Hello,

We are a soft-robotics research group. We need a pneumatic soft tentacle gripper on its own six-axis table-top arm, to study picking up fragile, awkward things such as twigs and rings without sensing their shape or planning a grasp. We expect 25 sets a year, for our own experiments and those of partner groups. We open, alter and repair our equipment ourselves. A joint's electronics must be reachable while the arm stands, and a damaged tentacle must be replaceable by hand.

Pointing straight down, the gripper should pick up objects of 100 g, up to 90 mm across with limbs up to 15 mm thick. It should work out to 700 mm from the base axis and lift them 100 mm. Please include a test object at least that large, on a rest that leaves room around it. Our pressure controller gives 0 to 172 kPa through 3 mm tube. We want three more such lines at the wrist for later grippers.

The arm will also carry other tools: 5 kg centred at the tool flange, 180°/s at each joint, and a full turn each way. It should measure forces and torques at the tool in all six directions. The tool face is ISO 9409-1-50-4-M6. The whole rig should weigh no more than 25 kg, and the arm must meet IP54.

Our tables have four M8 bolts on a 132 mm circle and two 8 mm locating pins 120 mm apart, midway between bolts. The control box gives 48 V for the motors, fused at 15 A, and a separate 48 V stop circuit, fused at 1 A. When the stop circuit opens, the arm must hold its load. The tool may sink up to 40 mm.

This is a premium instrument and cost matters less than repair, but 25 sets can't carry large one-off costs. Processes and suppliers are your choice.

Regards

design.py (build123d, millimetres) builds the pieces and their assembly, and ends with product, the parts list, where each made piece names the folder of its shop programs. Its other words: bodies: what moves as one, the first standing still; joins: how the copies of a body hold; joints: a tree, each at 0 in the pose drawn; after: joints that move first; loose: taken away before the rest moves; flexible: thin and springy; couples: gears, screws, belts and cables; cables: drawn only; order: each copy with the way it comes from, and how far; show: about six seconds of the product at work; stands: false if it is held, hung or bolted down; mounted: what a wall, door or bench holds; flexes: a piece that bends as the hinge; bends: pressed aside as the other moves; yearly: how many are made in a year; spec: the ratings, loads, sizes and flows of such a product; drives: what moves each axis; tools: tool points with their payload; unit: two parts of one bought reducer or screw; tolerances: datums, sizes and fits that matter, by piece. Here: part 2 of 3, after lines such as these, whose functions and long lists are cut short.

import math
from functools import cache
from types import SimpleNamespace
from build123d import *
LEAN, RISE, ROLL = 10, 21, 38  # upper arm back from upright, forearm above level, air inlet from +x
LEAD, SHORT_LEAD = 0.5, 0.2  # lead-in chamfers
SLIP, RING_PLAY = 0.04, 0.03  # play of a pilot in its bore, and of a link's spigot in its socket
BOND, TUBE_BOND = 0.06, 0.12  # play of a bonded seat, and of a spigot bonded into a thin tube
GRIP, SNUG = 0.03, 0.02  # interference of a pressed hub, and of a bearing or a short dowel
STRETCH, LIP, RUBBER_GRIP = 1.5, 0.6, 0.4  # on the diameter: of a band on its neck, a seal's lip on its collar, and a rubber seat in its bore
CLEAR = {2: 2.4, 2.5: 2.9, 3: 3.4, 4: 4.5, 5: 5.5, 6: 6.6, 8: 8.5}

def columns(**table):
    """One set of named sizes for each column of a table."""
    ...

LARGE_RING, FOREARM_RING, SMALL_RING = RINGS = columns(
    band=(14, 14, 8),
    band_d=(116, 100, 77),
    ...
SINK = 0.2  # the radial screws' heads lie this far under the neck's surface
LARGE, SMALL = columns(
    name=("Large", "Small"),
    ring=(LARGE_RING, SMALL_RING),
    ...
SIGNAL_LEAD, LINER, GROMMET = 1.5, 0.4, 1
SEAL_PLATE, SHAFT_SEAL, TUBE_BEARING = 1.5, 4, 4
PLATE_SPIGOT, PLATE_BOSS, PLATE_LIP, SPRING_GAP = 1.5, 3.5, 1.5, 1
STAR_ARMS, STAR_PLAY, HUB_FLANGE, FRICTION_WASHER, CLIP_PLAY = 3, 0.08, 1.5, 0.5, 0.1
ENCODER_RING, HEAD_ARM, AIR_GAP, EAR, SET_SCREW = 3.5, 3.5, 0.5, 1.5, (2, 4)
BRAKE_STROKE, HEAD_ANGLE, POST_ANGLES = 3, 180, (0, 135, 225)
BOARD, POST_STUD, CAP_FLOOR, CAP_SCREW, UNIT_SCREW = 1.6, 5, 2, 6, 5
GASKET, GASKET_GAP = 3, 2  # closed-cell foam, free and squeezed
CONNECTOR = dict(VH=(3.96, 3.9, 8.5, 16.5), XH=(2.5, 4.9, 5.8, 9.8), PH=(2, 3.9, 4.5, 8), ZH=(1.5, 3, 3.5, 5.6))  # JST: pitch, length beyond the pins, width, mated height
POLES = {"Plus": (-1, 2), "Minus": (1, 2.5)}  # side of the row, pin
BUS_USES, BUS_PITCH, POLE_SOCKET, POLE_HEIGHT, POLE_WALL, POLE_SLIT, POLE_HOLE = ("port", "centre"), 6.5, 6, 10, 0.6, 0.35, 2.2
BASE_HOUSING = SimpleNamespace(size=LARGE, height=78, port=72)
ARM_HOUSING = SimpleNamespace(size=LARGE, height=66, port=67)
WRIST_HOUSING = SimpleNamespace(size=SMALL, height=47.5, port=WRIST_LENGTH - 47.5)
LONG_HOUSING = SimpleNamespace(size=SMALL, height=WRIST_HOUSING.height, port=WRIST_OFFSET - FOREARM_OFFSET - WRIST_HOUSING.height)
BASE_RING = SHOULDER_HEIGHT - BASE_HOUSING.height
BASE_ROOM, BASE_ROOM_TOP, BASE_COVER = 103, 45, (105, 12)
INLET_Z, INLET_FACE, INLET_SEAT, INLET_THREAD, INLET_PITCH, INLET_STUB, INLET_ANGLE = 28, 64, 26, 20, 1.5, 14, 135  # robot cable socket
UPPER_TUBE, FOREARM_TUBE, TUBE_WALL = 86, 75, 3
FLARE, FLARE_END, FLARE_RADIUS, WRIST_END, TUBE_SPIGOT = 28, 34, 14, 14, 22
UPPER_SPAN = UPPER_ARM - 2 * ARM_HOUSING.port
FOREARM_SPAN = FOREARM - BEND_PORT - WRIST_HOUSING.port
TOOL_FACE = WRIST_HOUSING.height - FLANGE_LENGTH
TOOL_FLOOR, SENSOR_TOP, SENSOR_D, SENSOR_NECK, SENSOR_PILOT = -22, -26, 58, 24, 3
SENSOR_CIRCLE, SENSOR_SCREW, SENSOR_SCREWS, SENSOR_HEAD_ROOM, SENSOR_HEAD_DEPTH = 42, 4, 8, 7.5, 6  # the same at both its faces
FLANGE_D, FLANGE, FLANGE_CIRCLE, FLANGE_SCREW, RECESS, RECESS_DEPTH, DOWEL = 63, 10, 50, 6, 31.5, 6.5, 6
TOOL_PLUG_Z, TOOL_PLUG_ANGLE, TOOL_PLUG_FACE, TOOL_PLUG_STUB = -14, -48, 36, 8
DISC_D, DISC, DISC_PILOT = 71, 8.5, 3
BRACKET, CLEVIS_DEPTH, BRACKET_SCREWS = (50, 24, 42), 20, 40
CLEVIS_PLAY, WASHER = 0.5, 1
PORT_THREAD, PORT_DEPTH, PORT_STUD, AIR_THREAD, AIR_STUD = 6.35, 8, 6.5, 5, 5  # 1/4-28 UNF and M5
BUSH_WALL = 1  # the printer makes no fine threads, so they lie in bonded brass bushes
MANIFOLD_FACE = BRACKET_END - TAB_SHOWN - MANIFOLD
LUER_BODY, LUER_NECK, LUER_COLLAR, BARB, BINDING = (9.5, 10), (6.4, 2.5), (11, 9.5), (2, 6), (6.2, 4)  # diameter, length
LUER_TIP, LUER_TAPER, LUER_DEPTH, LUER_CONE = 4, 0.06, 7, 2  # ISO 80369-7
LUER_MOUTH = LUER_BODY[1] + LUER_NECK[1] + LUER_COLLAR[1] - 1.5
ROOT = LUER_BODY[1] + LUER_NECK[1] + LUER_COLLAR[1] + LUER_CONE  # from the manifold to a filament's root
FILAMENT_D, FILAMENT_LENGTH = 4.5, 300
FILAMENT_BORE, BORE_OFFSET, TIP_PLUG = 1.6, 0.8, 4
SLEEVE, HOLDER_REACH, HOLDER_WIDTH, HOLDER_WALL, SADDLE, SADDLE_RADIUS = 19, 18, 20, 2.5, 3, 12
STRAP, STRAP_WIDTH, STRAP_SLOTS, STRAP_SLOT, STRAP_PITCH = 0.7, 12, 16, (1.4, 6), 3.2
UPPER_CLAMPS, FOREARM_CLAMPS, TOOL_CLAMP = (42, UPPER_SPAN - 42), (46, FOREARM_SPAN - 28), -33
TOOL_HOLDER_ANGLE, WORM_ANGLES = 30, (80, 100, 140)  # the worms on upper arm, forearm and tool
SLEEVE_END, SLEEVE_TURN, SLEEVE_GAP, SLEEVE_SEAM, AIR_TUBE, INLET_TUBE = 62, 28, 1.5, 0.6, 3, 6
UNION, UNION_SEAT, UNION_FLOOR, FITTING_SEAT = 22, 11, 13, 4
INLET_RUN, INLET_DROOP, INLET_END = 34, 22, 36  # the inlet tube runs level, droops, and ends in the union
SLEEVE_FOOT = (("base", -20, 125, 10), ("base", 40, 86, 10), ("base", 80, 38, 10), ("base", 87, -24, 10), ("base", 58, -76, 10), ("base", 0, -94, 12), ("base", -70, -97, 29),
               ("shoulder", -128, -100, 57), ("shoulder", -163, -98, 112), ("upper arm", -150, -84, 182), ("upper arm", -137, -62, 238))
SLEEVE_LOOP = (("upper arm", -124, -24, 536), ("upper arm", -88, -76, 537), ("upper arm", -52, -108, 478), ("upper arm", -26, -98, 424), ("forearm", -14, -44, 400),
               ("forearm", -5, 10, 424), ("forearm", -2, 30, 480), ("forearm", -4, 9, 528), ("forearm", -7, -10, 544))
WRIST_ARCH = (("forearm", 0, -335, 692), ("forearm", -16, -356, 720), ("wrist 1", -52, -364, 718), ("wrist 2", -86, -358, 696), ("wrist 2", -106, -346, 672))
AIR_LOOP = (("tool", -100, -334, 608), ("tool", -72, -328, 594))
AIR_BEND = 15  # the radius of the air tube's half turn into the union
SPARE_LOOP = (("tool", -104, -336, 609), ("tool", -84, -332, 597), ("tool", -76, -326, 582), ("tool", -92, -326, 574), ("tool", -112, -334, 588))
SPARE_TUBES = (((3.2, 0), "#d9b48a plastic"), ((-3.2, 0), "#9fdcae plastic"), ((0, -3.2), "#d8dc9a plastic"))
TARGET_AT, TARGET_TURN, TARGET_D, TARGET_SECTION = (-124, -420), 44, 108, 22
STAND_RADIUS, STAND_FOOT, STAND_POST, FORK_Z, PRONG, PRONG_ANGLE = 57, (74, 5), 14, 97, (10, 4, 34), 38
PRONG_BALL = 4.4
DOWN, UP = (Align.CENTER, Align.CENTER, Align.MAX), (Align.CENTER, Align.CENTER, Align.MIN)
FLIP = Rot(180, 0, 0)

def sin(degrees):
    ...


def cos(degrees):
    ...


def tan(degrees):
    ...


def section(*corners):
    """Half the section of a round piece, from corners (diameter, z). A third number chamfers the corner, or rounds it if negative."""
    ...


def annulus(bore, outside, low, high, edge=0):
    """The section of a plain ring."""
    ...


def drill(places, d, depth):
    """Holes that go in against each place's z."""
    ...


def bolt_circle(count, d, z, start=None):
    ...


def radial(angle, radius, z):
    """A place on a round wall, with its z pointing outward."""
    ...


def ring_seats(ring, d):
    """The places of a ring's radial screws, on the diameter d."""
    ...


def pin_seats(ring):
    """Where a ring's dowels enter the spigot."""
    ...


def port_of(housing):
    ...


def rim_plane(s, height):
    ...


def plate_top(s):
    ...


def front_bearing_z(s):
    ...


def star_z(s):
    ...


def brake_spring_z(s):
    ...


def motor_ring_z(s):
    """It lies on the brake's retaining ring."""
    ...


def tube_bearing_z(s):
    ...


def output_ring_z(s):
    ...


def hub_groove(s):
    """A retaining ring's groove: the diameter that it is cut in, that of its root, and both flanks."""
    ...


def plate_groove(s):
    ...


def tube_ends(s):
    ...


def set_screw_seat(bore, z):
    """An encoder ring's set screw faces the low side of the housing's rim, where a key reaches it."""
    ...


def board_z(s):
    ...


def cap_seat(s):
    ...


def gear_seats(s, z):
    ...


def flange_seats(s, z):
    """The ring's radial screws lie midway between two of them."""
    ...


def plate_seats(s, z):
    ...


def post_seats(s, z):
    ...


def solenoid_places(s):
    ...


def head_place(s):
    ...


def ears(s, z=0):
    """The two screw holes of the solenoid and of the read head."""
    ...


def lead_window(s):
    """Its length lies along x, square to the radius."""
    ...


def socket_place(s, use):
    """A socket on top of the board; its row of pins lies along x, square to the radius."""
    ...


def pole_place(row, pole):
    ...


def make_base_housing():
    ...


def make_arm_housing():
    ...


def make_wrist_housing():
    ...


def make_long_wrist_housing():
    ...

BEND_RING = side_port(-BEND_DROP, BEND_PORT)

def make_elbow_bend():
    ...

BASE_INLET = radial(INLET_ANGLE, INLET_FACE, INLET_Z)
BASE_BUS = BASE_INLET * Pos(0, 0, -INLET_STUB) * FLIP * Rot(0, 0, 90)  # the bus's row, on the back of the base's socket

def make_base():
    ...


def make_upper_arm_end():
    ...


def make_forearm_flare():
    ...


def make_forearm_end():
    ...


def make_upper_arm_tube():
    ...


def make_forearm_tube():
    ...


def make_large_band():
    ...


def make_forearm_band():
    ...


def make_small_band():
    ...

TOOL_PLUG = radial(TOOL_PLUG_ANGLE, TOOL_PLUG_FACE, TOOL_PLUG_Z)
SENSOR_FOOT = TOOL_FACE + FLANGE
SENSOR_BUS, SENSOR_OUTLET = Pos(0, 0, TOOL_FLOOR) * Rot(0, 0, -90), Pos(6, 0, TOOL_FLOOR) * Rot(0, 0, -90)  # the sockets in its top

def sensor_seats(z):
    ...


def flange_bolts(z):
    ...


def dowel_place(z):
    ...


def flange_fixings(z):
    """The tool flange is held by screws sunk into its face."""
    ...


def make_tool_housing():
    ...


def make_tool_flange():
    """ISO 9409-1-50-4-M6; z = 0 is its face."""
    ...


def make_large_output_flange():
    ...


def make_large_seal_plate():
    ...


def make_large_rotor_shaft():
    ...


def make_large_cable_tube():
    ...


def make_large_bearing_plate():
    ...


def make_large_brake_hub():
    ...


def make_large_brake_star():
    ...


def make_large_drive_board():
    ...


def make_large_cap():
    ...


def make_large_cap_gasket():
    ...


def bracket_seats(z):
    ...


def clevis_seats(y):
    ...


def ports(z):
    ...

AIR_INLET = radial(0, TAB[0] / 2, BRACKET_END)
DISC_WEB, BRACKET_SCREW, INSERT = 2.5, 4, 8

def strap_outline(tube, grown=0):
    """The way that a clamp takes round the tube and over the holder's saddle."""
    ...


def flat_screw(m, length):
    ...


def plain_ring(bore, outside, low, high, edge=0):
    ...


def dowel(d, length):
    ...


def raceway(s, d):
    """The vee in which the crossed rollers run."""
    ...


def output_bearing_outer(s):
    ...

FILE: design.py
def output_bearing_inner(s):
    d = s.race_d - 0.1
    with BuildPart() as part:
        revolve(section((s.teeth_d + 2, s.spline_top), (d, s.spline_top), *raceway(s, d), (d, s.gear_back), (s.teeth_d + 2, s.gear_back)))
    return part.part


def circular_spline(s):
    with BuildPart() as part:
        revolve(section((s.teeth_d + 0.1, s.gear_face), (s.spline_d, s.gear_face, 0.3), (s.spline_d, s.spline_top), (s.teeth_d + 0.1, s.spline_top)))
        drill(flange_seats(s, s.gear_face), s.gear_screw, s.spline_top - s.gear_face - 1)
    return part.part


def flexspline(s):
    """Hat type: a thin cup whose rim opens into the fixed flange."""
    bore, seat = s.teeth_d - 1.6, s.gear_seat
    with BuildPart() as part:
        revolve(section((bore, s.gear_face + 1), (s.teeth_d, s.gear_face + 1), (s.teeth_d, s.spline_top), (bore + 1, s.spline_top + 1), (bore + 1, seat - 1), (s.race_d + 1, seat - 1),
                        (s.race_d + 1, s.gear_back), (s.gear_d, s.gear_back), (s.gear_d, seat, LEAD), (s.race_d + 1, seat), (s.race_d + 1, seat - 0.5), (bore, seat - 0.5)))
        drill(gear_seats(s, s.gear_back), CLEAR[s.gear_screw], seat)
    return part.part


def wave_generator(s):
    low, high, d = s.gear_face + 2, s.spline_top - 1, s.teeth_d - 1.7
    with BuildPart() as part:
        revolve(section((s.wave_bore, low), (d, low, 0.3), (d, high, LEAD), (s.wave_bore + 7, high), (s.wave_bore + 7, s.wave_top), (s.wave_bore, s.wave_top, 0.3)))
    return part.part


def stator(s):
    """A laminated stack between two potted winding heads."""
    (low, high), inner = s.stack, s.stator_bore + 2
    with BuildPart() as part:
        revolve(section((inner, low - 5, -1.5), (s.winding_d, low - 5, -1.5), (s.winding_d, low), (s.stator_d - BOND, low), (s.stator_d - BOND, high), (s.winding_d, high),
                        (s.winding_d, high + 5, -1.5), (inner, high + 5, -1.5), (inner, high), (s.stator_bore, high), (s.stator_bore, low), (inner, low)))
    return part.part


def rotor(s):
    return plain_ring(s.rotor_bore, s.stator_bore - 1, s.stack[0] - 1, s.stack[1] + 1, 0.3)


def ball_track(d, width):
    return (d, width / 2 - 1), (d - 1.2, width / 2), (d, width / 2 + 1)


def inner_ring(bore, d, width):
    with BuildPart() as part:
        revolve(section((bore, 0), (d, 0), *ball_track(d, width), (d, width), (bore, width)))
    return part.part


def outer_ring(inner, d, width):
    """With its balls and rubber seals, which stand back from the faces."""
    seal = d - min(3, (d - inner) / 2)
    with BuildPart() as part:
        revolve(section((inner + 0.1, 0.3), (seal, 0.3), (seal, 0), (d, 0, 0.3), (d, width, 0.3), (seal, width), (seal, width - 0.3),
                        (inner + 0.1, width - 0.3), *reversed(ball_track(inner + 0.1, width))))
    return part.part


def retaining_ring(bore, outside, top, thick):
    """Open on one side."""
    with BuildPart() as part:
        revolve(annulus(bore, outside, top - thick, top), revolution_arc=345)
    return part.part


def hub_clip(s):
    """Its eyes are left out"""
    return retaining_ring(hub_groove(s)[1], s.star_hub - 2, motor_ring_z(s), s.clip)


def plate_clip(s):
    """Of even width and without eyes, for the rotor shaft turns close inside it."""
    return retaining_ring(s.bearing_d - 3, plate_groove(s)[1], s.deck, s.clip)


def friction_washer(s):
    return plain_ring(s.star_bore + 0.1, s.star_hub, 0, FRICTION_WASHER)


def brake_spring(s):
    """Drawn at its fitted height: its rim presses on the upper washer, and its bore's edge on the retaining ring."""
    (sheet, _, fitted, _), low, bore = s.brake_spring, brake_spring_z(s), s.star_bore + 0.2
    with BuildPart() as part:
        revolve(section((s.star_hub - 0.6, low), (s.star_hub, low), (s.star_hub, low + sheet), (bore + 0.6, low + fitted), (bore, low + fitted), (bore, low + fitted - sheet)))
    return part.part


def wave_spring(s):
    """Squeezed from 2 to its gap, it preloads both rotor bearings; its waves are left out"""
    return plain_ring(s.bearing_d - 4, s.bearing_d - 0.4, front_bearing_z(s) - SPRING_GAP, front_bearing_z(s))


def lip_seal(s):
    low, high, lip, seat = s.seal_z, s.collar_top, s.collar - LIP, s.seal_d + RUBBER_GRIP
    with BuildPart() as part:
        revolve(section((lip, low), (seat, low), (seat, high, 0.3), (s.seal_d - 2.5, high), (s.seal_d - 2.5, low + 1), (s.collar + 2, low + 1), (s.collar + 2, high - 1), (lip, high - 1)))
    return part.part


def shaft_seal(s):
    """Its lip faces the grease."""
    low, high, lip, seat = s.gear_seat - SHAFT_SEAL, s.gear_seat, s.shaft_seal_bore - LIP, s.shaft_seal_d + RUBBER_GRIP
    with BuildPart() as part:
        revolve(section((lip, high), (seat, high, 0.3), (seat, low), (s.shaft_seal_d - 2, low), (s.shaft_seal_d - 2, high - 1), (s.shaft_seal_bore + 1.6, high - 1),
                        (s.shaft_seal_bore + 1.6, low + 1), (lip, low + 1)))
    return part.part


def base_cover():
    """It shuts the base from below."""
    d, top = BASE_COVER[0] + RUBBER_GRIP, BASE_COVER[1] + 1
    with BuildPart() as part:
        revolve(section((0, 1), (d, 1, LEAD), (d, top, LEAD), (d - 4, top), (d - 4, 3), (0, 3)))
    return part.part


def encoder_set_screws(s):
    """That of the motor's ring, on the brake hub, and that of the output's ring, on the cable tube."""
    return set_screw_seat(s.star_bore - STAR_PLAY, motor_ring_z(s)), set_screw_seat(s.tube_d - SNUG, output_ring_z(s))


def set_screw_hole(s, z):
    return radial(HEAD_ANGLE, s.encoder_d / 2, z + ENCODER_RING / 2)


def motor_encoder_ring(s):
    low, bore = motor_ring_z(s), s.star_bore - STAR_PLAY + SLIP
    with BuildPart() as part:
        revolve(annulus(bore, s.encoder_d, low, low + ENCODER_RING))
        drill([set_screw_hole(s, low)], SET_SCREW[0], s.encoder_d / 2)
    return part.part


def output_encoder_ring(s):
    """Its collar stands on the inner ring of the tube's bearing, which sets its air gap."""
    low, foot = output_ring_z(s), tube_bearing_z(s) + TUBE_BEARING
    with BuildPart() as part:
        revolve(section((s.tube_d, foot), (s.tube_inner_ring, foot), (s.tube_inner_ring, low), (s.encoder_d, low), (s.encoder_d, low + ENCODER_RING), (s.tube_d, low + ENCODER_RING)))
        drill([set_screw_hole(s, low)], SET_SCREW[0], s.encoder_d / 2)
    return part.part


def cable_liner(s):
    """It keeps the harness off the metal all through the joint; its flare lies on the tube's end, and passes through the ring and the bearing."""
    foot, top = s.ring.lip - s.ring.spigot + s.dish - 0.5, tube_ends(s)[1]
    bore, d, flare = s.tube_bore - 2 * LINER, s.tube_bore - TUBE_BOND, s.tube_d - 0.5
    with BuildPart() as part:
        revolve(section((bore, foot), (d, foot), (d, top), (flare, top), (flare, top + LINER), (bore, top + LINER)))
    return part.part


def grommet(s):
    """Oval; it is fitted once the motor's plug has passed the window."""
    (length, width), depth = s.window, s.plate + PLATE_SPIGOT
    with BuildPart() as part:
        for grown, amount in ((RUBBER_GRIP, -depth), (RUBBER_GRIP + GROMMET, GROMMET)):
            with BuildSketch():
                SlotOverall(length + grown, width + grown)
                SlotOverall(length - 2 * GROMMET, width - 2 * GROMMET, mode=Mode.SUBTRACT)
            extrude(amount=amount)
    return part.part


def foot_plate(s):
    with BuildSketch() as foot:
        SlotCenterToCenter(2 * ears(s)[0].position.Y, 2 * s.unit_screw + 0.5, rotation=90)
    extrude(foot.sketch, EAR)
    drill(ears(s, EAR), CLEAR[s.unit_screw], EAR)


def head_height(s):
    return output_ring_z(s) - AIR_GAP - plate_top(s)


def read_head(s):
    """Its arm lies between the two rings, and reads one with each face."""
    reach = s.star_d / 2 + 8 - s.star_bore / 2 - 0.5
    with BuildPart() as part:
        foot_plate(s)
        Box(8, s.solenoid[1], head_height(s), align=UP)
        with Locations((0, 0, head_height(s))):
            Box(reach, s.solenoid[1], HEAD_ARM, align=(Align.MAX, Align.CENTER, Align.MAX))
    return part.part


def pin_place(s):
    return Pos(-s.solenoid[0] / 2, 0, star_z(s) + s.star / 2 - plate_top(s)) * Rot(0, -90, 0)


def solenoid(s):
    with BuildPart() as part:
        foot_plate(s)
        Box(*s.solenoid, align=UP)
        chamfer(part.edges().filter_by(Axis.X).group_by(Axis.Z)[-1], 1)
        drill([pin_place(s)], s.star + 1.5, s.solenoid[0] - 2)
        drill([pin_place(s) * Pos(0, 0, -3)], s.star + 3, s.solenoid[0] - 5)
    return part.part


def brake_pin(s):
    """Drawn pulled back, as it is while the joint has power."""
    back = 2 - s.solenoid[0]
    with BuildPart() as part:
        revolve(section((0, back), (s.star + 2.95, back), (s.star + 2.95, -3 - BRAKE_STROKE), (s.star + 1.45, -3 - BRAKE_STROKE), (s.star + 1.45, 1, LEAD), (0, 1)))
    return part.part


def connector_size(kind, ways):
    pitch, beyond, width, height = CONNECTOR[kind]
    return (ways - 1) * pitch + beyond, width, height


def plug_outline(kind, ways, grip=0):
    length, width, _ = connector_size(kind, ways)
    with BuildSketch(Plane.XY.offset(2)) as outline:
        Rectangle(length - 1.6 + grip, width - 1.6 + grip)
        with Locations((0, width / 2 - 0.8)):
            Rectangle(1.5, 0.8)  # the key
    return outline.sketch


def board_socket(kind, ways):
    length, width, height = connector_size(kind, ways)
    with BuildPart() as part:
        Box(length, width, 0.7 * height, align=UP)
        extrude(plug_outline(kind, ways), height, mode=Mode.SUBTRACT)
    return part.part


def lead_plug(kind, ways):
    with BuildPart() as part:
        extrude(plug_outline(kind, ways, GRIP), connector_size(kind, ways)[2] - 2)
    return part.part


def pole_socket(pole):
    pin = POLES[pole][1]
    with BuildPart() as part:
        revolve(section((0, 0), (pin + 2 * POLE_WALL, 0), (pin + 2 * POLE_WALL, POLE_SOCKET), (pin, POLE_SOCKET, SHORT_LEAD), (pin, 0.5), (0, 0.5)))
    return part.part


def pole_plug(pole):
    """A hollow pin under an insulating sleeve, slit into four fingers. They are drawn pressed in; free, they stand 0.2 further out"""
    pin = POLES[pole][1]
    with BuildPart() as part:
        revolve(section((0, 1), (pin + GRIP, 1, 0.3), (pin + GRIP, POLE_SOCKET), (pin + 2 * POLE_WALL, POLE_SOCKET), (pin + 2 * POLE_WALL, POLE_HEIGHT, 0.3), (0, POLE_HEIGHT)))
        Cylinder(pin / 2 - POLE_SLIT, POLE_SOCKET, align=UP, mode=Mode.SUBTRACT)
        for angle in (0, 90):
            Box(2 * pin, POLE_SLIT, POLE_SOCKET, rotation=(0, 0, angle), align=UP, mode=Mode.SUBTRACT)
    return part.part


def sunk(row, pole=None):
    """A plug's place in a socket that lies flush in a bought unit: a pole's, or a ZH plug's."""
    return pole_place(row, pole) * Pos(0, 0, -POLE_SOCKET) if pole else row * Pos(0, 0, -0.7 * CONNECTOR["ZH"][3])


def sunk_bus(row):
    extrude(sunk(row) * plug_outline("ZH", 3), 3, mode=Mode.SUBTRACT)
    for pole, (_, pin) in POLES.items():
        drill([pole_place(row, pole)], pin, POLE_SOCKET - 0.5)


def panel_socket(thread, flange, length, inside):
    """A round connector that screws into a wall."""
    with BuildPart() as part:
        revolve(section((0, -inside), (thread, -inside, LEAD), (thread, 0), (flange, 0), (flange, length / 4, 0.3), (thread, length / 4), (thread, length, 0.3),
                        (0.75 * thread, length), (0.75 * thread, length / 2), (0, length / 2)))
    return part.part


def base_socket():
    with BuildPart() as part:
        add(panel_socket(INLET_THREAD, INLET_SEAT - 1, 18, INLET_STUB))
        sunk_bus(BASE_INLET.inverse() * BASE_BUS)
    return part.part


def force_sensor():
    """Six-axis load cell; the tool's inputs and outputs are on its own electronics."""
    pilot = SENSOR_NECK - SLIP
    with BuildPart() as part:
        revolve(section((0, SENSOR_FOOT - SENSOR_PILOT), (pilot, SENSOR_FOOT - SENSOR_PILOT, LEAD), (pilot, SENSOR_FOOT), (SENSOR_D - 6, SENSOR_FOOT), (SENSOR_D - 6, SENSOR_FOOT + 2),
                        (SENSOR_D, SENSOR_FOOT + 2), (SENSOR_D, SENSOR_TOP, LEAD), (pilot, SENSOR_TOP), (pilot, TOOL_FLOOR, LEAD), (0, TOOL_FLOOR)))
        drill(sensor_seats(SENSOR_TOP), SENSOR_SCREW, 8)
        drill(flange_fixings(SENSOR_FOOT), SENSOR_SCREW, 8)
        sunk_bus(SENSOR_BUS)
        extrude(sunk(SENSOR_OUTLET) * plug_outline("ZH", 8), 3, mode=Mode.SUBTRACT)
    return part.part


def port_bush(thread):
    return plain_ring(thread, thread + 2 * BUSH_WALL, -PORT_DEPTH, 0)


def luer_bore(depth):
    return LUER_TIP + LUER_TAPER * (LUER_DEPTH - depth)


def luer_socket():
    """Female Luer lock on a 1/4-28 stud; z = 0 is the manifold's face."""
    (body_d, body), (neck_d, _) = LUER_BODY, LUER_NECK
    with BuildPart() as part:
        with BuildSketch():
            Polygon(*[((body_d / 2 - 0.3 * (k % 2)) * cos(10 * k), (body_d / 2 - 0.3 * (k % 2)) * sin(10 * k)) for k in range(36)], align=None)
        extrude(amount=-body)
        Cylinder(PORT_THREAD / 2, PORT_STUD, align=UP)
        Cylinder(neck_d / 2, LUER_MOUTH, align=DOWN)
        revolve(section((0, -LUER_MOUTH), (luer_bore(0), -LUER_MOUTH), (luer_bore(LUER_DEPTH + 1), LUER_DEPTH + 1 - LUER_MOUTH), (2.5, LUER_DEPTH + 1 - LUER_MOUTH),
                        (2.5, PORT_DEPTH), (0, PORT_DEPTH)), mode=Mode.SUBTRACT)
    return part.part


def luer_plug():
    """Male Luer lock with a barb for 1/16 in bore."""
    (collar_d, collar), (barb_d, barb), top = LUER_COLLAR, BARB, -LUER_BODY[1] - LUER_NECK[1]
    tip, floor = LUER_DEPTH - LUER_MOUTH, -LUER_MOUTH - 0.5
    with BuildPart() as part:
        revolve(section((1.1, tip), (LUER_TIP, tip), (luer_bore(-0.5), floor), (LUER_NECK[0], floor), (LUER_NECK[0], top), (collar_d, top, LEAD), (collar_d, top - collar),
                        (BINDING[0] + 1, -ROOT), (FILAMENT_BORE, -ROOT), (FILAMENT_BORE, -ROOT - barb + 2), (barb_d, -ROOT - barb + 2), (1.5, -ROOT - barb), (1.1, -ROOT - barb)))
    return part.part


def binding():
    return plain_ring(FILAMENT_D - 0.2, BINDING[0], -BINDING[1], 0, -0.3)


def tip_plug():
    with BuildPart() as part:
        Cylinder(FILAMENT_BORE / 2, TIP_PLUG, align=UP)
    return part.part


def inlet_fitting():
    """Straight push-in fitting, M5 to 6 mm tube."""
    with BuildPart() as part:
        revolve(section((2.5, -AIR_STUD), (AIR_THREAD, -AIR_STUD, LEAD), (AIR_THREAD, 0), (9, 0), (10, 13), (8, 13), (8, 15), (11.5, 15), (11.5, 16.5), (INLET_TUBE, 16.5), (INLET_TUBE, FITTING_SEAT), (2.5, FITTING_SEAT)))
        with BuildSketch(Plane.XY.offset(4)):
            RegularPolygon(5.5, 6, major_radius=False)
            Circle(4, mode=Mode.SUBTRACT)
        extrude(amount=7)
    return part.part


def tube_union():
    with BuildPart() as part:
        revolve(section((INLET_TUBE, 0), (10, 0, 1), (10, 12), (8.5, 14), (8.5, UNION, 1), (AIR_TUBE, UNION), (AIR_TUBE, UNION_FLOOR), (2, UNION_FLOOR), (2, UNION_SEAT), (INLET_TUBE, UNION_SEAT)))
    return part.part


def rod(corners, radii, d, beyond=0):
    """A round rod along straights and bends; it may run on beyond both ends."""
    first, last = (end + (end - inner).normalized() * beyond for end, inner in ((corners[0], corners[1]), (corners[-1], corners[-2])))
    corners = [first, *corners[1:-1], last]
    with BuildPart() as part:
        with BuildLine():
            at = corners[0]
            for before, corner, after, radius in zip(corners, corners[1:], corners[2:], radii):
                way_in, way_out = (corner - before).normalized(), (after - corner).normalized()
                reach = radius * tan(way_in.get_angle(way_out) / 2)
                Line(at, corner - way_in * reach)
                at = corner + way_out * reach
                TangentArc(corner - way_in * reach, at, tangent=way_in)
            Line(at, corners[-1])
        with BuildSketch(Plane(corners[0], x_dir=(0, 1, 0), z_dir=corners[1] - corners[0])):
            Circle(d / 2)
        sweep()
    return part.part


INLET_TUBE_END = Pos(0, 0, INLET_RUN) * Rot(0, INLET_DROOP, 0) * Pos(0, 0, INLET_END)


def inlet_tube():
    line = [Vector(0, 0, FITTING_SEAT), Vector(0, 0, INLET_RUN), INLET_TUBE_END.position], [80]
    with BuildPart() as part:
        add(rod(*line, INLET_TUBE + GRIP))
        add(rod(*line, INLET_TUBE - 2, 0.5), mode=Mode.SUBTRACT)
    return part.part


def hose_clamp(tube, worm_angle):
    with BuildPart() as part:
        extrude(strap_outline(tube, STRAP) - strap_outline(tube), STRAP_WIDTH / 2, both=True)
        # the slots that the worm draws on
        with Locations(*[Rot(0, 0, worm_angle + math.degrees((10 + k * STRAP_PITCH) / (tube / 2))) * Pos(tube / 2, 0, 0) for k in range(STRAP_SLOTS)]):
            Box(4 * STRAP, *STRAP_SLOT, mode=Mode.SUBTRACT)
        with Locations(Rot(0, 0, worm_angle) * Pos(tube / 2 + 0.2, 0, 0)):
            Box(4.5, 14, STRAP_WIDTH + 1, align=(Align.MIN, Align.CENTER, Align.CENTER))
            with Locations(Pos(5, 0, 0) * Rot(90, 0, 0)):
                Cylinder(4.6, 16)
                with Locations((0, 0, 8)):
                    Cylinder(3.8, 6, align=UP)
    return part.part


# ================================================================ the arm in its pose
# Each joint has two frames on one axis: its housing's, and its output's, which is that of the socket it enters.
def turned(degrees):
    return Rot(0, 0, degrees)


BASE_OUT = Pos(0, 0, BASE_RING)
BASE_JOINT = BASE_OUT * turned(180)
SHOULDER_OUT = BASE_JOINT * port_of(BASE_HOUSING)
SHOULDER = SHOULDER_OUT * turned(LEAN)
UPPER_FOOT = SHOULDER * port_of(ARM_HOUSING)
UPPER_TOP = UPPER_FOOT * Pos(0, 0, UPPER_SPAN) * FLIP
ELBOW = UPPER_TOP * port_of(ARM_HOUSING).inverse()
ELBOW_OUT = ELBOW * turned(90 + RISE - LEAN)
FOREARM_FOOT = ELBOW_OUT * BEND_RING
FOREARM_TOP = FOREARM_FOOT * Pos(0, 0, FOREARM_SPAN) * Rot(0, 180, 0)
WRIST_1 = FOREARM_TOP * port_of(WRIST_HOUSING).inverse()
WRIST_1_OUT = WRIST_1 * turned(RISE)
WRIST_2 = WRIST_1_OUT * port_of(LONG_HOUSING).inverse()
WRIST_2_OUT = WRIST_2 * turned(-90)
WRIST_3 = WRIST_2_OUT * port_of(WRIST_HOUSING).inverse()
WRIST_3_OUT = WRIST_3 * turned(ROLL - 90)
TOOL = WRIST_3_OUT * Pos(0, 0, TOOL_FACE)

LINKS = ["base", "shoulder", "upper arm", "forearm", "wrist 1", "wrist 2", "tool"]
MODULES = columns(
    name=("base", "shoulder", "elbow", "wrist 1", "wrist 2", "wrist 3"),
    piece=("Base housing", "Arm housing", "Arm housing", "Wrist housing", "Long wrist housing", "Wrist housing"),
    housing=(BASE_HOUSING, ARM_HOUSING, ARM_HOUSING, WRIST_HOUSING, LONG_HOUSING, WRIST_HOUSING),
    at=(BASE_JOINT, SHOULDER, ELBOW, WRIST_1, WRIST_2, WRIST_3),
    out=(BASE_OUT, SHOULDER_OUT, ELBOW_OUT, WRIST_1_OUT, WRIST_2_OUT, WRIST_3_OUT),
    link=("shoulder", "upper arm", "upper arm", "forearm", "wrist 1", "wrist 2"),  # carries the housing
    out_link=("base", "shoulder", "forearm", "wrist 1", "wrist 2", "tool"),  # carries the output flange
    angle=(0, 90 + LEAN, RISE - LEAN - 90, RISE, -90, ROLL - 90),  # from the middle of the range
)
PLACES, BODIES, JOINS = {}, {link: [] for link in LINKS}, []


def put(piece, body, *places):
    """Places copies of a piece on a body, and gives their names."""
    known = PLACES.setdefault(piece, [])
    names = [f"{piece}-{len(known) + k + 1}" for k in range(len(places))]
    known += places
    BODIES.setdefault(body, []).extend(names)
    return names


def join(how, firsts, seconds):
    JOINS.extend([a, b, how] for a in firsts for b in seconds)


def point(at, *local):
    return [round(v, 3) for v in (at * Pos(*(local or (0, 0, 0)))).position]


def way(at, *local):
    return [round(v, 5) for v in ((at * Pos(*(local or (0, 0, 1)))).position - at.position).normalized()]


def step(copies, at=None, travel=30):
    """One step of the assembly: the copies come in against at's z."""
    return {"put": copies, "from": way(at), "travel": travel} if at else {"put": copies}


def group(name, steps, at, travel):
    return [{"group": name, "steps": steps}, step(["@" + name], at, travel)]


def each(piece, body, places, travel):
    """Copies that each come in along their own axis."""
    return [step(put(piece, body, at), at, travel) for at in places]


def ring_steps(ring, at, body):
    name = {id(LARGE_RING): "Large", id(FOREARM_RING): "Forearm", id(SMALL_RING): "Small"}[id(ring)]
    screws = each(f"Ring screw M{ring.screw}", body, [at * seat for seat in ring_seats(ring, ring.neck - 2 * SINK)], ring.screw_length + 2)
    # Once the screws are tight, soft sealant fills the neck's dowel slots.
    # The band is a closed ring: it waits stretched on the next barrel, and is drawn back over the screws
    return [*screws, {"put": put(f"{name} band", body, at), "in_place": "opened"}]


def pin_steps(ring, at, body, spigot):
    """A ring's two dowels, pressed into its spigot."""
    steps = each(f"Ring dowel {ring.pin}", body, [at * seat * Pos(0, 0, -ring.pin) for seat in pin_seats(ring)], 2 * ring.pin)
    join("press", [s["put"][0] for s in steps], spigot)
    return steps


def module_steps(m):
    """A joint module is built on the bench. Whatever is pressed on the rotor shaft goes on while its other end can stand on an anvil,
    and the gear's rim guides the rotor into the stator. The output flange comes off again with its screws and one set screw."""
    s, at, out, under, spin = m.housing.size, m.at, m.out, m.at * FLIP, f"{m.name} rotor"

    def fit(piece, body, frame, places=(Location(),)):
        return put(f"{s.name} {piece}", body, *[frame * p for p in places])

    housing, plate, stator_ = put(m.piece, m.link, at), fit("bearing plate", m.link, at), fit("stator", m.link, at)
    shaft, rotor_, hub = fit("rotor shaft", spin, at), fit("rotor", spin, at), fit("brake hub", spin, at)
    star = fit("brake star", f"{m.name} brake star", at * Pos(0, 0, star_z(s)))
    washers = fit("friction washer", spin, at, [Pos(0, 0, z) for z in (star_z(s) - FRICTION_WASHER, star_z(s) + s.star)])
    flange, tube, seal = fit("output flange", m.out_link, out), fit("cable tube", m.out_link, out), fit("lip seal", m.link, at)
    wall, wall_seal = fit("seal plate", m.link, at), fit("shaft seal", m.link, at)
    rear, front, top = at * Pos(0, 0, s.deck), out * Pos(0, 0, front_bearing_z(s)), at * Pos(0, 0, tube_bearing_z(s))
    outers = fit("bearing outer ring", m.link, rear) + fit("bearing outer ring", m.out_link, front)
    inners = fit("bearing inner ring", spin, rear) + fit("bearing inner ring", spin, front)
    steady = fit("tube bearing outer ring", spin, top) + fit("tube bearing inner ring", m.out_link, top)
    wave, cup = fit("wave generator", spin, at), fit("flexspline", m.link, at)
    spline = fit("circular spline", m.out_link, out)
    gear = cup + wave + spline + fit("output bearing outer ring", m.link, at) + fit("output bearing inner ring", m.out_link, out)
    motor_ring, output_ring = fit("motor encoder ring", spin, at), fit("output encoder ring", m.out_link, at)
    motor_screw, output_screw = (at * seat for seat in encoder_set_screws(s))
    m.brakes = []
    for brake, place in zip((f"{m.name} brake", f"{m.name} second brake"), solenoid_places(s)):
        pin_at = at * place * pin_place(s)
        m.brakes.append(SimpleNamespace(name=brake, pin_at=pin_at, by=fit("brake solenoid", m.link, at * place) + fit("brake pin", f"{brake} pin", pin_at)))
    bush, liner = fit("grommet", m.link, at * lead_window(s)), fit("cable liner", m.out_link, out)
    board = fit("drive board", m.link, at * Pos(0, 0, board_z(s)))
    m.sockets = [(f"Plug {kind}{ways}", put(f"Socket {kind}{ways}", m.link, at * socket_place(s, use)), at * socket_place(s, use)) for use, (kind, ways, _, _) in s.sockets.items()]
    for place, pole in ((pole_place(at * socket_place(s, use), pole), pole) for use in BUS_USES for pole in POLES):
        m.sockets.append((f"{pole} plug", put(f"{pole} socket", m.link, place), place))
    sockets = [name for _, names, _ in m.sockets for name in names]
    cap_posts_ = put("Base cap post" if m.housing is BASE_HOUSING else f"{s.name} cap post", m.link, *[at * p for p in post_seats(s, board_z(s) + BOARD)])
    m.turns_housing = LINKS.index(m.link) > LINKS.index(m.out_link)
    m.motor, m.mesh, m.clutch = stator_ + rotor_, wave + (cup if m.turns_housing else spline), washers[1:] + star

    join("glue", stator_, housing)  # with its wires under the bearing plate's window
    join("glue", rotor_, shaft)
    join("glue", flange + liner, tube)
    join("press", inners + wave + hub, shaft)
    join("press", outers[:1] + bush, plate)
    join("press", steady[:1], hub)
    join("press", seal, housing)
    join("press", wall_seal, wall)
    join("solder", sockets, board)
    return [
        step(housing),
        step(stator_, under, s.deck + 10),
        *group(f"{m.name} shaft", [
            step(shaft),
            step(rotor_, at, 55),
            *group(f"{m.name} seal plate", [step(wall), step(wall_seal, under, 10)], under, s.gear_seat + 5),
            step(gear, under, s.gear_seat + 5),  # its wave generator is pressed on first, and the rest turned onto it
            step([outers[1], inners[1]], under, 15),
        ], under, s.deck + 30),
        step(fit("gear screw", m.link, at, gear_seats(s, s.gear_foot)), under, s.gear_seat + 15),
        *group(f"{m.name} plate", [step(plate), step([outers[0], inners[0]], under, 15), step(fit("plate clip", m.link, at), under, 10), step(bush, at, 10)], at, s.deck),
        step(fit("plate screw", m.link, at, plate_seats(s, plate_top(s))), at, s.deck),
        *group(f"{m.name} brake hub", [step(hub), *[step(copy, at, 20) for copy in (washers[:1], star, washers[1:], fit("brake spring", spin, at), fit("hub clip", spin, at))]], at, 65),
        step(steady, at, 45),
        step(seal, under, 15),
        *group(f"{m.name} flange", [step(flange), *pin_steps(s.ring, out, m.out_link, flange), step(tube, at, 20), step(liner, at, 110),
                                    step(fit("wave spring", m.out_link, out), at, 105)], under, 115),
        step(fit("flange screw", m.out_link, out, flange_seats(s, s.gear_face - s.flange_web)), under, 35),
        step(motor_ring, at, 65),
        *each("Encoder set screw", spin, [motor_screw], 10),
        step(fit("read head", m.link, at * head_place(s)), at, 70),
        step(fit("unit screw", m.link, at * head_place(s), ears(s, EAR)), at, 70),
        step(output_ring, at, 65),
        *each("Encoder set screw", m.out_link, [output_screw], 15),
        step([name for b in m.brakes for name in b.by], at, 70),
        step(fit("unit screw", m.link, at, [p * ear for p in solenoid_places(s) for ear in ears(s, EAR)]), at, 70),
        step(fit("board post", m.link, at, post_seats(s, plate_top(s))), at, 70),
        *group(f"{m.name} board", [step(board), step(sockets, at, 10)], at, 45),
        step(cap_posts_, at, 45),
    ]


def closing_steps(m):
    """The leads are finished and tested with their plugs, and were drawn through tube and port as each link went on.
    They are plugged in, and the cap goes on with its gasket."""
    s, at, height = m.housing.size, m.at, m.housing.height
    plugs = []
    for piece, socket_, place in m.sockets:
        plugs += put(piece, m.link, place)
        join("press", plugs[-1:], socket_)  # a latch, detent or contact spring holds each plug
    rim = at * rim_plane(s, height + s.rim).location
    lid, gasket = put(f"{s.name} cap", m.link, at * Pos(0, 0, height)), put(f"{s.name} cap gasket", m.link, rim * Pos(0, 0, GASKET_GAP - GASKET))
    join("glue", gasket, lid)  # the foam is self-adhesive
    screws = put(f"{s.name} cap screw", m.link, *[at * p for p in post_seats(s, cap_seat(s) + extra_post(m.housing) + CAP_FLOOR)])
    return [step(plugs, at, 40), *group(f"{m.name} cap", [step(lid), step(gasket, at * FLIP, 15)], at, 65), step(screws, at, 20)]


def bus_plugs(body, row, unit):
    """The three plugs at an end of the harness, in the sockets of a bought unit."""
    plugs = put("Plug ZH3", body, sunk(row)) + [name for pole in POLES for name in put(f"{pole} plug", body, sunk(row, pole))]
    join("press", plugs, [unit])
    return step(plugs, row, 12)


def extra_post(housing):
    """The base joint's taller housing takes longer posts under the same cap."""
    return housing.height - ARM_HOUSING.height if housing is BASE_HOUSING else 0


def tube_steps(name, body, foot, top, ends, rings):
    tube = put(f"{name} tube", body, foot * Pos(0, 0, FLARE_END))
    first, second = put(ends[0], body, foot), put(ends[1], body, top)
    join("glue", first + second, tube)  # in a jig that sets the length and turns the ends' holes alike
    return group(name, [step(tube), step(first, foot * FLIP), step(second, top * FLIP), *pin_steps(rings[0], foot, body, first), *pin_steps(rings[1], top, body, second)], foot, 30)


def tool_steps():
    out, under = WRIST_3_OUT, WRIST_3_OUT * FLIP
    outlet = put("Plug ZH8", "tool", out * sunk(SENSOR_OUTLET))
    join("press", outlet, ["Force sensor-1"])
    return group("tool housing", [
        step(put("Tool housing", "tool", out)),
        step(put("Force sensor", "tool", out), under),
        step(put("Sensor screw", "tool", *[out * p for p in sensor_seats(TOOL_FLOOR)]), out, 45),
        step(put("Tool flange", "tool", TOOL), under),
        step(put("Sensor screw", "tool", *[TOOL * p for p in flange_fixings(SENSOR_HEAD_DEPTH)]), under),
        *each("Tool socket", "tool", [out * TOOL_PLUG], 15),
        step(outlet, out, 30),
        bus_plugs("tool", out * SENSOR_BUS, "Force sensor-1"),
    ], under, 30)


PORTS = [TOOL * port for port in ports(MANIFOLD_FACE)]  # x points outward

def gripper_steps():
    under, face = TOOL * FLIP, -BRACKET[1] / 2
    disc, bracket, pin = put("Adapter disc", "tool", TOOL), put("Bracket", "tool", TOOL), put("Dowel", "tool", TOOL * dowel_place(-DOWEL))
    inserts = put("Insert", "tool", *[TOOL * p for p in bracket_seats(-DISC)])
    bolt_side, nut_side = TOOL * clevis_seats(0)[0], TOOL * clevis_seats(0)[0] * FLIP
    sockets = put("Luer socket", "tool", *PORTS)
    manifold, inlet_bush = put("Manifold", "tool", TOOL), put("Inlet bush", "tool", TOOL * AIR_INLET)
    bushes = put("Port bush", "tool", *[port * FLIP for port in PORTS])
    join("glue", bushes + inlet_bush, manifold)
    join("press", inserts, bracket)  # knurled, and melted in
    join("press", pin, disc)
    steps = [
        *group("bracket", [step(bracket), step(inserts, TOOL, 12), *group("disc", [step(disc), step(pin, TOOL, 15)], TOOL, 10),
                           step(put("Bracket screw", "tool", *[TOOL * p for p in bracket_seats(-BRACKET_SCREW - 0.5)]), TOOL, 20)], under, 15),
        step(put("Disc screw", "tool", *[TOOL * p for p in flange_bolts(-DISC_WEB)]), under, 65),
        *group("manifold", [step(manifold), step(bushes, under, 10), step(inlet_bush, TOOL * AIR_INLET, 15), step(sockets, under, 10),
                            *each("Inlet fitting", "tool", [TOOL * AIR_INLET], 15)], under, 25),
        step(put("Clevis washer", "tool", *[TOOL * p for p in clevis_seats(face)]), bolt_side, 5),
        step(put("Clevis bolt", "tool", *[TOOL * p for p in clevis_seats(face - WASHER)]), bolt_side, 40),
        step(put("Clevis washer", "tool", *[TOOL * p * FLIP for p in clevis_seats(-face)]), nut_side, 15),
        step(put("Clevis nut", "tool", *[TOOL * p * FLIP for p in clevis_seats(WASHER - face)]), nut_side, 15),
    ]
    for k, port in enumerate(PORTS):
        root = port * Pos(0, 0, -ROOT)  # each is turned on its barb with the thick wall outward
        plug, rubber = put("Luer plug", "tool", port), put("Filament", "tool", root)
        twine, tip = put("Binding", "tool", root * Pos(BORE_OFFSET, 0, 0)), put("Tip plug", f"tip {k + 1}", root * Pos(0, 0, -FILAMENT_LENGTH))
        join("press", plug, [sockets[k]])  # the taper seals, and the collar's half-turn thread locks it
        join("press", plug, rubber)  # over the barb, with silicone adhesive
        join("tie", twine, rubber)
        join("glue", tip, rubber)
        CURLS.append(SimpleNamespace(name=f"curl {k + 1}", body=f"tip {k + 1}", root=root, by=rubber + tip))
        steps += group(f"filament {k + 1}", [step(plug), step(rubber, under, 10), {"put": twine, "in_place": "wound"}, {"put": tip, "in_place": "poured"}], under, 12)
    return steps


# Each holder's x points from its tube to the sleeve.
UPPER_HOLDERS = [UPPER_FOOT * Pos(0, 0, z) * turned(90) for z in UPPER_CLAMPS]
FOREARM_HOLDERS = [FOREARM_FOOT * Pos(0, 0, z) * turned(90) for z in FOREARM_CLAMPS]
TOOL_HOLDER = WRIST_3_OUT * Pos(0, 0, TOOL_CLAMP) * turned(TOOL_HOLDER_ANGLE)
UNION_PLACE = TOOL * AIR_INLET * INLET_TUBE_END * Pos(0, 0, -UNION_SEAT)


def dress_steps():
    steps = []
    for holder, clamp, body, tube, places in (("Upper arm holder", "Upper arm clamp", "upper arm", "Upper arm tube-1", UPPER_HOLDERS),
                                              ("Forearm holder", "Forearm clamp", "forearm", "Forearm tube-1", FOREARM_HOLDERS),
                                              ("Forearm holder", "Tool clamp", "tool", "Tool housing-1", [TOOL_HOLDER])):
        for at in places:
            saddle, strap = put(holder, body, at), put(clamp, body, at)
            join("clamp", strap, [tube, *saddle])
            steps += [step(saddle, at * Rot(0, 90, 0), 15), {"put": strap, "in_place": "opened"}]
    tube, union = put("Inlet tube", "tool", TOOL * AIR_INLET), put("Tube union", "tool", UNION_PLACE)
    join("press", tube, ["Inlet fitting-1", *union])  # each has a toothed collet and an O-ring
    return [*steps, step(tube, TOOL * AIR_INLET, 15), step(union, UNION_PLACE, 15)]


def target_steps():
    """The test ring lies on the inner prongs of its four stands."""
    stands = put("Ring stand", "base", *[Pos(*TARGET_AT) * p for p in bolt_circle(4, 2 * STAND_RADIUS, 0, TARGET_TURN)])
    aside = STAND_RADIUS - PRONG[2] * sin(PRONG_ANGLE) - (TARGET_D - TARGET_SECTION) / 2
    height = FORK_Z - 2 + PRONG[2] * cos(PRONG_ANGLE) + math.sqrt(((TARGET_SECTION + PRONG_BALL) / 2) ** 2 - aside ** 2)
    ring = put("Test ring", "test ring", Pos(*TARGET_AT, height))
    return [step(stands, Location(), 10), step(ring, Location(), 30)]


def build_order():
    base_joint, shoulder, elbow, wrist_1, wrist_2, wrist_3 = ([{"group": f"{m.name} joint", "steps": module_steps(m)}] for m in MODULES)
    steps = [*group("base", [step(put("Base", "base", Location())), step(put("Base cover", "base", Location()), FLIP, 15)], None, 0), *each("Base socket", "base", [BASE_INLET], 25),
             bus_plugs("base", BASE_BUS, "Base socket-1")]
    join("press", ["Base cover-1"], ["Base-1"])
    steps += [*base_joint, step(["@base joint"], BASE_OUT), *ring_steps(LARGE_RING, BASE_OUT, "base")]
    steps += [*shoulder, step(["@shoulder joint"], SHOULDER_OUT), *ring_steps(LARGE_RING, SHOULDER_OUT, "shoulder")]
    steps += [*tube_steps("Upper arm", "upper arm", UPPER_FOOT, UPPER_TOP, ("Upper arm end", "Upper arm end"), (LARGE_RING, LARGE_RING)), *ring_steps(LARGE_RING, UPPER_FOOT, "upper arm")]
    steps += [*elbow, step(["@elbow joint"], UPPER_TOP * FLIP), *ring_steps(LARGE_RING, UPPER_TOP, "upper arm")]
    steps += [step(put("Elbow bend", "forearm", ELBOW_OUT), ELBOW_OUT * FLIP), *ring_steps(LARGE_RING, ELBOW_OUT, "forearm")]
    steps += [*tube_steps("Forearm", "forearm", FOREARM_FOOT, FOREARM_TOP, ("Forearm flare", "Forearm end"), (FOREARM_RING, SMALL_RING)), *ring_steps(FOREARM_RING, FOREARM_FOOT, "forearm")]
    steps += [*wrist_1, step(["@wrist 1 joint"], FOREARM_TOP * FLIP), *ring_steps(SMALL_RING, FOREARM_TOP, "forearm")]
    steps += [*wrist_2, step(["@wrist 2 joint"], WRIST_1_OUT * FLIP), *ring_steps(SMALL_RING, WRIST_1_OUT, "wrist 1")]
    steps += [*wrist_3, step(["@wrist 3 joint"], WRIST_2_OUT * FLIP), *ring_steps(SMALL_RING, WRIST_2_OUT, "wrist 2")]
    steps += [*tool_steps(), *ring_steps(SMALL_RING, WRIST_3_OUT, "tool")]
    for m in MODULES:
        steps += closing_steps(m)
    return steps + gripper_steps() + dress_steps() + target_steps()


CURLS = []
ORDER = build_order()
for band_, neck_ in zip(("Large band-1", "Large band-2", "Large band-3", "Large band-4", "Large band-5", "Forearm band-1", "Small band-1", "Small band-2", "Small band-3", "Small band-4"),
                        ("Base-1", "Base housing-1", "Arm housing-1", "Arm housing-2", "Elbow bend-1", "Elbow bend-1", "Wrist housing-1", "Long wrist housing-1", "Wrist housing-2", "Tool housing-1")):
    join("press", [band_], [neck_])  # it holds by its own stretch


# ================================================================ cables
def node(body, at, place, heading):
    return [body, point(at, *place), way(at, *heading)]


def backward(nodes):
    return [[body, place, [-v for v in heading]] for body, place, heading in reversed(nodes)]


def plug_top(s, use, lane=1):
    """The bus's two power plugs stand higher than the plug between them."""
    return board_z(s) + BOARD + (POLE_HEIGHT if use in BUS_USES and lane else connector_size(*s.sockets[use][:2])[2])


def over_the_edge(m, use, d, lane=0):
    """From a plug, over the board's rim and down beside it; lane counts contacts from the plug's middle."""
    s = m.housing.size
    kind, _, angle, radius = s.sockets[use]
    at, top, edge = m.at * turned(angle), plug_top(s, use), s.board_d / 2 + d / 2 + 0.7
    wide, close, bend = lane * (BUS_PITCH if use in BUS_USES else CONNECTOR[kind][0]), lane * d, min((edge - radius) / 2, 3.5 * d)
    sag = (edge - radius - 2 * bend) / 3  # a long way falls toward the rim, as the cap does
    crest = [(radius + bend, wide, 0), (edge - bend, close, sag)] if sag > 1 else [((radius + edge) / 2, (wide + close) / 2, 0)]
    return [node(m.link, at, (radius, wide, plug_top(s, use, lane)), (0, 0, 1)), *[node(m.link, at, (x, y, top + bend - down), (1, 0, 0)) for x, y, down in crest],
            node(m.link, at, (edge, close, top - sag), (0, 0, -1)), node(m.link, at, (edge, close, board_z(s)), (0, 0, -1))]


def through_port(m, lane):
    """From the board to the middle of the side port."""
    s, height, ring = m.housing.size, m.housing.height, m.housing.size.ring
    mouth, across = m.housing.port + ring.lip - ring.spigot + s.dish, lane * s.wire
    nodes = over_the_edge(m, "port", s.wire, lane)
    nodes.append(node(m.link, m.at * turned(22), (s.d / 2 - 2, across, plate_top(s) + s.wire + 1.5), (1, -0.5, -1)))
    if m.housing is ARM_HOUSING:
        return [*nodes, node(m.link, m.at, (mouth + 40, across, height), (1, 0, 0))]
    if s is SMALL:
        nodes.append(node(m.link, m.at, (s.d / 2 + 4.5, across + 4, height + 7), (0.35, -0.6, -1)))
    return [*nodes, node(m.link, m.at, (mouth + 2, across, height), (1, 0, 0))]


def through_centre(m, lane):
    """From the board down the cable tube, where the wires take up the joint's twist, to the output flange."""
    s = m.housing.size
    angle, radius = s.sockets["centre"][2:]
    at, top, across = m.at * turned(angle), plug_top(s, "centre"), lane * s.wire
    return [node(m.link, at, (radius, lane * BUS_PITCH, plug_top(s, "centre", lane)), (0, 0, 1)), node(m.link, at, (radius / 2, lane * BUS_PITCH / 2, top + radius / 2), (-1, 0, 0)),
            node(m.link, at, (0, across, top), (0, 0, -1)), node(m.link, at, (0, across, output_ring_z(s)), (0, 0, -1)),
            node(m.out_link, m.out, (0, -across, s.gear_face), (0, 0, -1))]


def bus_end(body, row, lane):
    """Where a wire leaves its plug in a bought unit."""
    return node(body, row, (lane * BUS_PITCH, 0, POLE_HEIGHT - POLE_SOCKET if lane else 0.3 * CONNECTOR["ZH"][3]), (0, 0, 1))


def harness(lane):
    """One wire of each of the seven runs, from the base's socket to the force sensor."""
    base, shoulder, elbow, wrist_1, wrist_2, wrist_3 = MODULES
    across = lane * LARGE.wire
    inlet = [bus_end("base", BASE_BUS, lane), node("base", BASE_OUT, (0, -across, -20), (0, 0, 1))]
    # Shoulder and elbow face each other, so the wires make half a turn in the upper arm, and each keeps its pole.
    twist = [node("upper arm", UPPER_FOOT * turned(180 * k / 4), (0, -across, UPPER_SPAN * k / 4), (0, 0, 1)) for k in (1, 2, 3)]
    bend = [node("forearm", ELBOW_OUT, (0, -across, -20), (0, 0, -1)), node("forearm", FOREARM_FOOT, (0, across, 0), (0, 0, 1)), node("forearm", FOREARM_TOP, (0, -across, 40), (0, 0, -1))]
    sensor = [node("tool", WRIST_3_OUT, (0, -lane * SMALL.wire, 0), (0, 0, -1)), *backward([bus_end("tool", WRIST_3_OUT * SENSOR_BUS, lane)])]
    return [(LARGE.wire, inlet + backward(through_centre(base, lane))),
            (LARGE.wire, through_port(base, lane) + backward(through_centre(shoulder, lane))),
            (LARGE.wire, through_port(shoulder, lane) + twist + backward(through_port(elbow, lane))),
            (SMALL.wire, through_centre(elbow, lane) + bend + backward(through_port(wrist_1, lane))),
            (SMALL.wire, through_centre(wrist_1, lane) + backward(through_port(wrist_2, lane))),
            (SMALL.wire, through_centre(wrist_2, lane) + backward(through_port(wrist_3, lane))),
            (SMALL.wire, through_centre(wrist_3, lane) + sensor)]


def leads(m):
    """The motor's wires, which rise side by side through the bearing plate's window, and the brake's and the encoders' leads."""
    s, motor = m.housing.size, []
    count = s.sockets["motor"][1]
    for k in range(count):
        lane = k - (count - 1) / 2
        gathered = m.at * lead_window(s) * Pos(lane * (s.motor_wire + 0.1), 0, 0)
        down = [node(m.link, gathered, (0, 0, z), (0, 0, -1)) for z in (1, s.stack[1] + 5 - plate_top(s))]
        motor.append((s.motor_wire, "black rubber", over_the_edge(m, "motor", s.motor_wire, lane) + down))
    (first, *others), top = [m.at * p for p in solenoid_places(s)], (0, 0, s.solenoid[2])
    brake = [node(m.link, first, (s.solenoid[0] / 2 - 2, 0, s.solenoid[2]), (-0.3, 0, -1))]
    # a second solenoid is fed from the first
    between = node(m.link, m.at * turned(sum(s.brake_angles) / 2), (s.star_d / 2 + 15, 0, plate_top(s) + s.solenoid[2] + 6), (0, -1, 0))
    link = [(SIGNAL_LEAD, "blue rubber", [node(m.link, first, top, (0, 0, 1)), between, node(m.link, other, top, (0, 0, -1))]) for other in others]
    head = [node(m.link, m.at * head_place(s), (4, 0, head_height(s) - 5), (-1, 0, 0))]
    return [*motor,
            (SIGNAL_LEAD, "blue rubber", over_the_edge(m, "brake", SIGNAL_LEAD) + brake),
            *link,
            (SIGNAL_LEAD, "grey rubber", over_the_edge(m, "encoder", SIGNAL_LEAD) + head)]


def free_way(*rows):
    """Nodes from (body, x, y, z), each heading from the one before it to the next."""
    spots = [Vector(row[1:]) for row in rows]
    legs = [(b - a).normalized() for a, b in zip(spots, spots[1:])]
    return [node(row[0], Location(), spot, before + after) for row, spot, before, after in zip(rows, spots, [legs[0], *legs], [*legs, legs[-1]])]


def held(body, holder, tube, along=0, heading=1):
    return node(body, holder, (tube / 2 + HOLDER_REACH, 0, along), (0, 0, heading))


def sleeve_way():
    mouths = (-HOLDER_WIDTH / 2, HOLDER_WIDTH / 2)
    return [*free_way(*SLEEVE_FOOT), *[held("upper arm", at, UPPER_TUBE, z) for at, z in zip(UPPER_HOLDERS, mouths)], *free_way(*SLEEVE_LOOP),
            *[held("forearm", at, FOREARM_TUBE, z) for at, z in zip(FOREARM_HOLDERS, mouths)], held("forearm", FOREARM_HOLDERS[1], FOREARM_TUBE, SLEEVE_END)]


def sleeve_turns():
    """The spiral wrap opens between its turns where it bends, and closes to a seam where it runs straight; the turns are square"""
    nodes, turns = sleeve_way(), []
    for (body, a, a_way), (next_body, b, b_way) in zip(nodes, nodes[1:]):
        span = math.dist(a, b)
        curve = Edge.make_bezier(Vector(a), Vector(a) + Vector(a_way) * span / 3, Vector(b) - Vector(b_way) * span / 3, Vector(b))
        count, gap = round(span / SLEEVE_TURN) if body == next_body else 1, (SLEEVE_SEAM if a_way == b_way else SLEEVE_GAP) / 2 / span
        for k in range(count):
            turns.append([node(link, Location(), curve @ u, curve % u) for link, u in ((body, k / count + gap), (next_body, (k + 1) / count - gap))])
    return turns


def air_tube(aside, ending):
    """One of the thin tubes, from the pressure controller through the sleeve, over the wrist and through the tool's holder."""
    middle = [*sleeve_way(), *free_way(*WRIST_ARCH), *[held("tool", TOOL_HOLDER, FOREARM_TUBE, along, -1) for along in (12, -12)], *ending]
    side, nodes = Vector(0, 0, 1), []
    for body, place, heading in middle:
        side = (side - Vector(heading) * side.dot(Vector(heading))).normalized()
        nodes.append(node(body, Location(), Vector(place) + side * aside[0] + side.cross(Vector(heading)) * aside[1], heading))
    return nodes


def into_union():
    """The air tube comes over the union, and turns back into its mouth."""
    centre = UNION_PLACE * Pos(-AIR_BEND, 0, UNION)
    turn = [node("tool", centre * Rot(0, angle, 0), (-AIR_BEND, 0, 0), (0, 0, 1)) for angle in range(0, 181, 45)]
    return [*turn, node("tool", UNION_PLACE, (0, 0, UNION_FLOOR), (0, 0, -1))]


def cables():
    colours = {-1: "red rubber", 0: "white rubber", 1: "black rubber"}
    runs = [(d, colour, nodes) for lane, colour in colours.items() for d, nodes in harness(lane)]
    runs += [lead for m in MODULES for lead in leads(m)]
    runs.append((SIGNAL_LEAD, "grey rubber", [node("tool", WRIST_3_OUT * TOOL_PLUG, (0, 0, -TOOL_PLUG_STUB), (0, 0, -1)),
                                              *backward([bus_end("tool", WRIST_3_OUT * SENSOR_OUTLET, 0)])]))
    runs += [(SLEEVE, "#2c2d33 plastic", turn) for turn in sleeve_turns()]
    runs.append((AIR_TUBE, "#bfe3c8 plastic", air_tube((0, 0), free_way(*AIR_LOOP) + into_union())))
    for aside, colour in SPARE_TUBES:  # for other grippers; they carry no air
        runs.append((AIR_TUBE, colour, air_tube(aside, free_way(*SPARE_LOOP))))
    return [{"d": d, "finish": finish, "through": nodes} for d, finish, nodes in runs]


def placed(piece, shape):
    return [place * shape for place in PLACES[piece]]


if __name__ == "__main__":
    assembly = Compound(children=[
        *placed("Base", make_base()),  # Base
        *placed("Base housing", make_base_housing()),  # Base housing
        *placed("Arm housing", make_arm_housing()),  # Arm housing
        *placed("Upper arm end", make_upper_arm_end()),  # Upper arm end
        *placed("Upper arm tube", make_upper_arm_tube()),  # Upper arm tube
        *placed("Elbow bend", make_elbow_bend()),  # Elbow bend
        *placed("Forearm flare", make_forearm_flare()),  # Forearm flare
        *placed("Forearm tube", make_forearm_tube()),  # Forearm tube
        *placed("Forearm end", make_forearm_end()),  # Forearm end
        *placed("Wrist housing", make_wrist_housing()),  # Wrist housing
        *placed("Long wrist housing", make_long_wrist_housing()),  # Long wrist housing
        *placed("Tool housing", make_tool_housing()),  # Tool housing
        *placed("Tool flange", make_tool_flange()),  # Tool flange
        *placed("Large band", make_large_band()),  # Large band
        *placed("Forearm band", make_forearm_band()),  # Forearm band
        *placed("Small band", make_small_band()),  # Small band
        *placed("Ring screw M4", flat_screw(LARGE_RING.screw, LARGE_RING.screw_length)),  # Ring screw M4
        *placed("Ring screw M3", flat_screw(SMALL_RING.screw, SMALL_RING.screw_length)),  # Ring screw M3
        *placed("Ring dowel 5", dowel(LARGE_RING.pin, 2 * LARGE_RING.pin)),  # Ring dowel 5
        *placed("Ring dowel 3", dowel(SMALL_RING.pin, 2 * SMALL_RING.pin)),  # Ring dowel 3
        *placed("Base cover", base_cover()),  # Base cover
        *placed("Base socket", base_socket()),  # Base socket
        *placed("Large cap", make_large_cap()),  # Large cap
        *placed("Large cap gasket", make_large_cap_gasket()),  # Large cap gasket
        *placed("Large output flange", make_large_output_flange()),  # Large output flange
        *placed("Large rotor shaft", make_large_rotor_shaft()),  # Large rotor shaft
        *placed("Large cable tube", make_large_cable_tube()),  # Large cable tube
        *placed("Large bearing plate", make_large_bearing_plate()),  # Large bearing plate
        *placed("Large seal plate", make_large_seal_plate()),  # Large seal plate
        *placed("Large brake hub", make_large_brake_hub()),  # Large brake hub
        *placed("Large brake star", make_large_brake_star()),  # Large brake star
        *placed("Large drive board", make_large_drive_board()),  # Large drive board
        *placed("Large output bearing outer ring", output_bearing_outer(LARGE)),  # Large output bearing outer ring
        *placed("Large output bearing inner ring", output_bearing_inner(LARGE)),  # Large output bearing inner ring
        *placed("Large circular spline", circular_spline(LARGE)),  # Large circular spline
        *placed("Large flexspline", flexspline(LARGE)),  # Large flexspline
        *placed("Large wave generator", wave_generator(LARGE)),  # Large wave generator
        *placed("Large stator", stator(LARGE)),  # Large stator
        *placed("Large rotor", rotor(LARGE)),  # Large rotor
        *placed("Large bearing outer ring", outer_ring(LARGE.inner_ring, LARGE.bearing_d, LARGE.bearing_width)),  # Large bearing outer ring
        *placed("Large bearing inner ring", inner_ring(LARGE.bearing_bore, LARGE.inner_ring, LARGE.bearing_width)),  # Large bearing inner ring
        *placed("Large tube bearing outer ring", outer_ring(LARGE.tube_inner_ring, LARGE.tube_bearing_d, TUBE_BEARING)),  # Large tube bearing outer ring
        *placed("Large tube bearing inner ring", inner_ring(LARGE.tube_d, LARGE.tube_inner_ring, TUBE_BEARING)),  # Large tube bearing inner ring
        *placed("Large plate clip", plate_clip(LARGE)),  # Large plate clip
        *placed("Large hub clip", hub_clip(LARGE)),  # Large hub clip
        *placed("Large friction washer", friction_washer(LARGE)),  # Large friction washer
        *placed("Large brake spring", brake_spring(LARGE)),  # Large brake spring
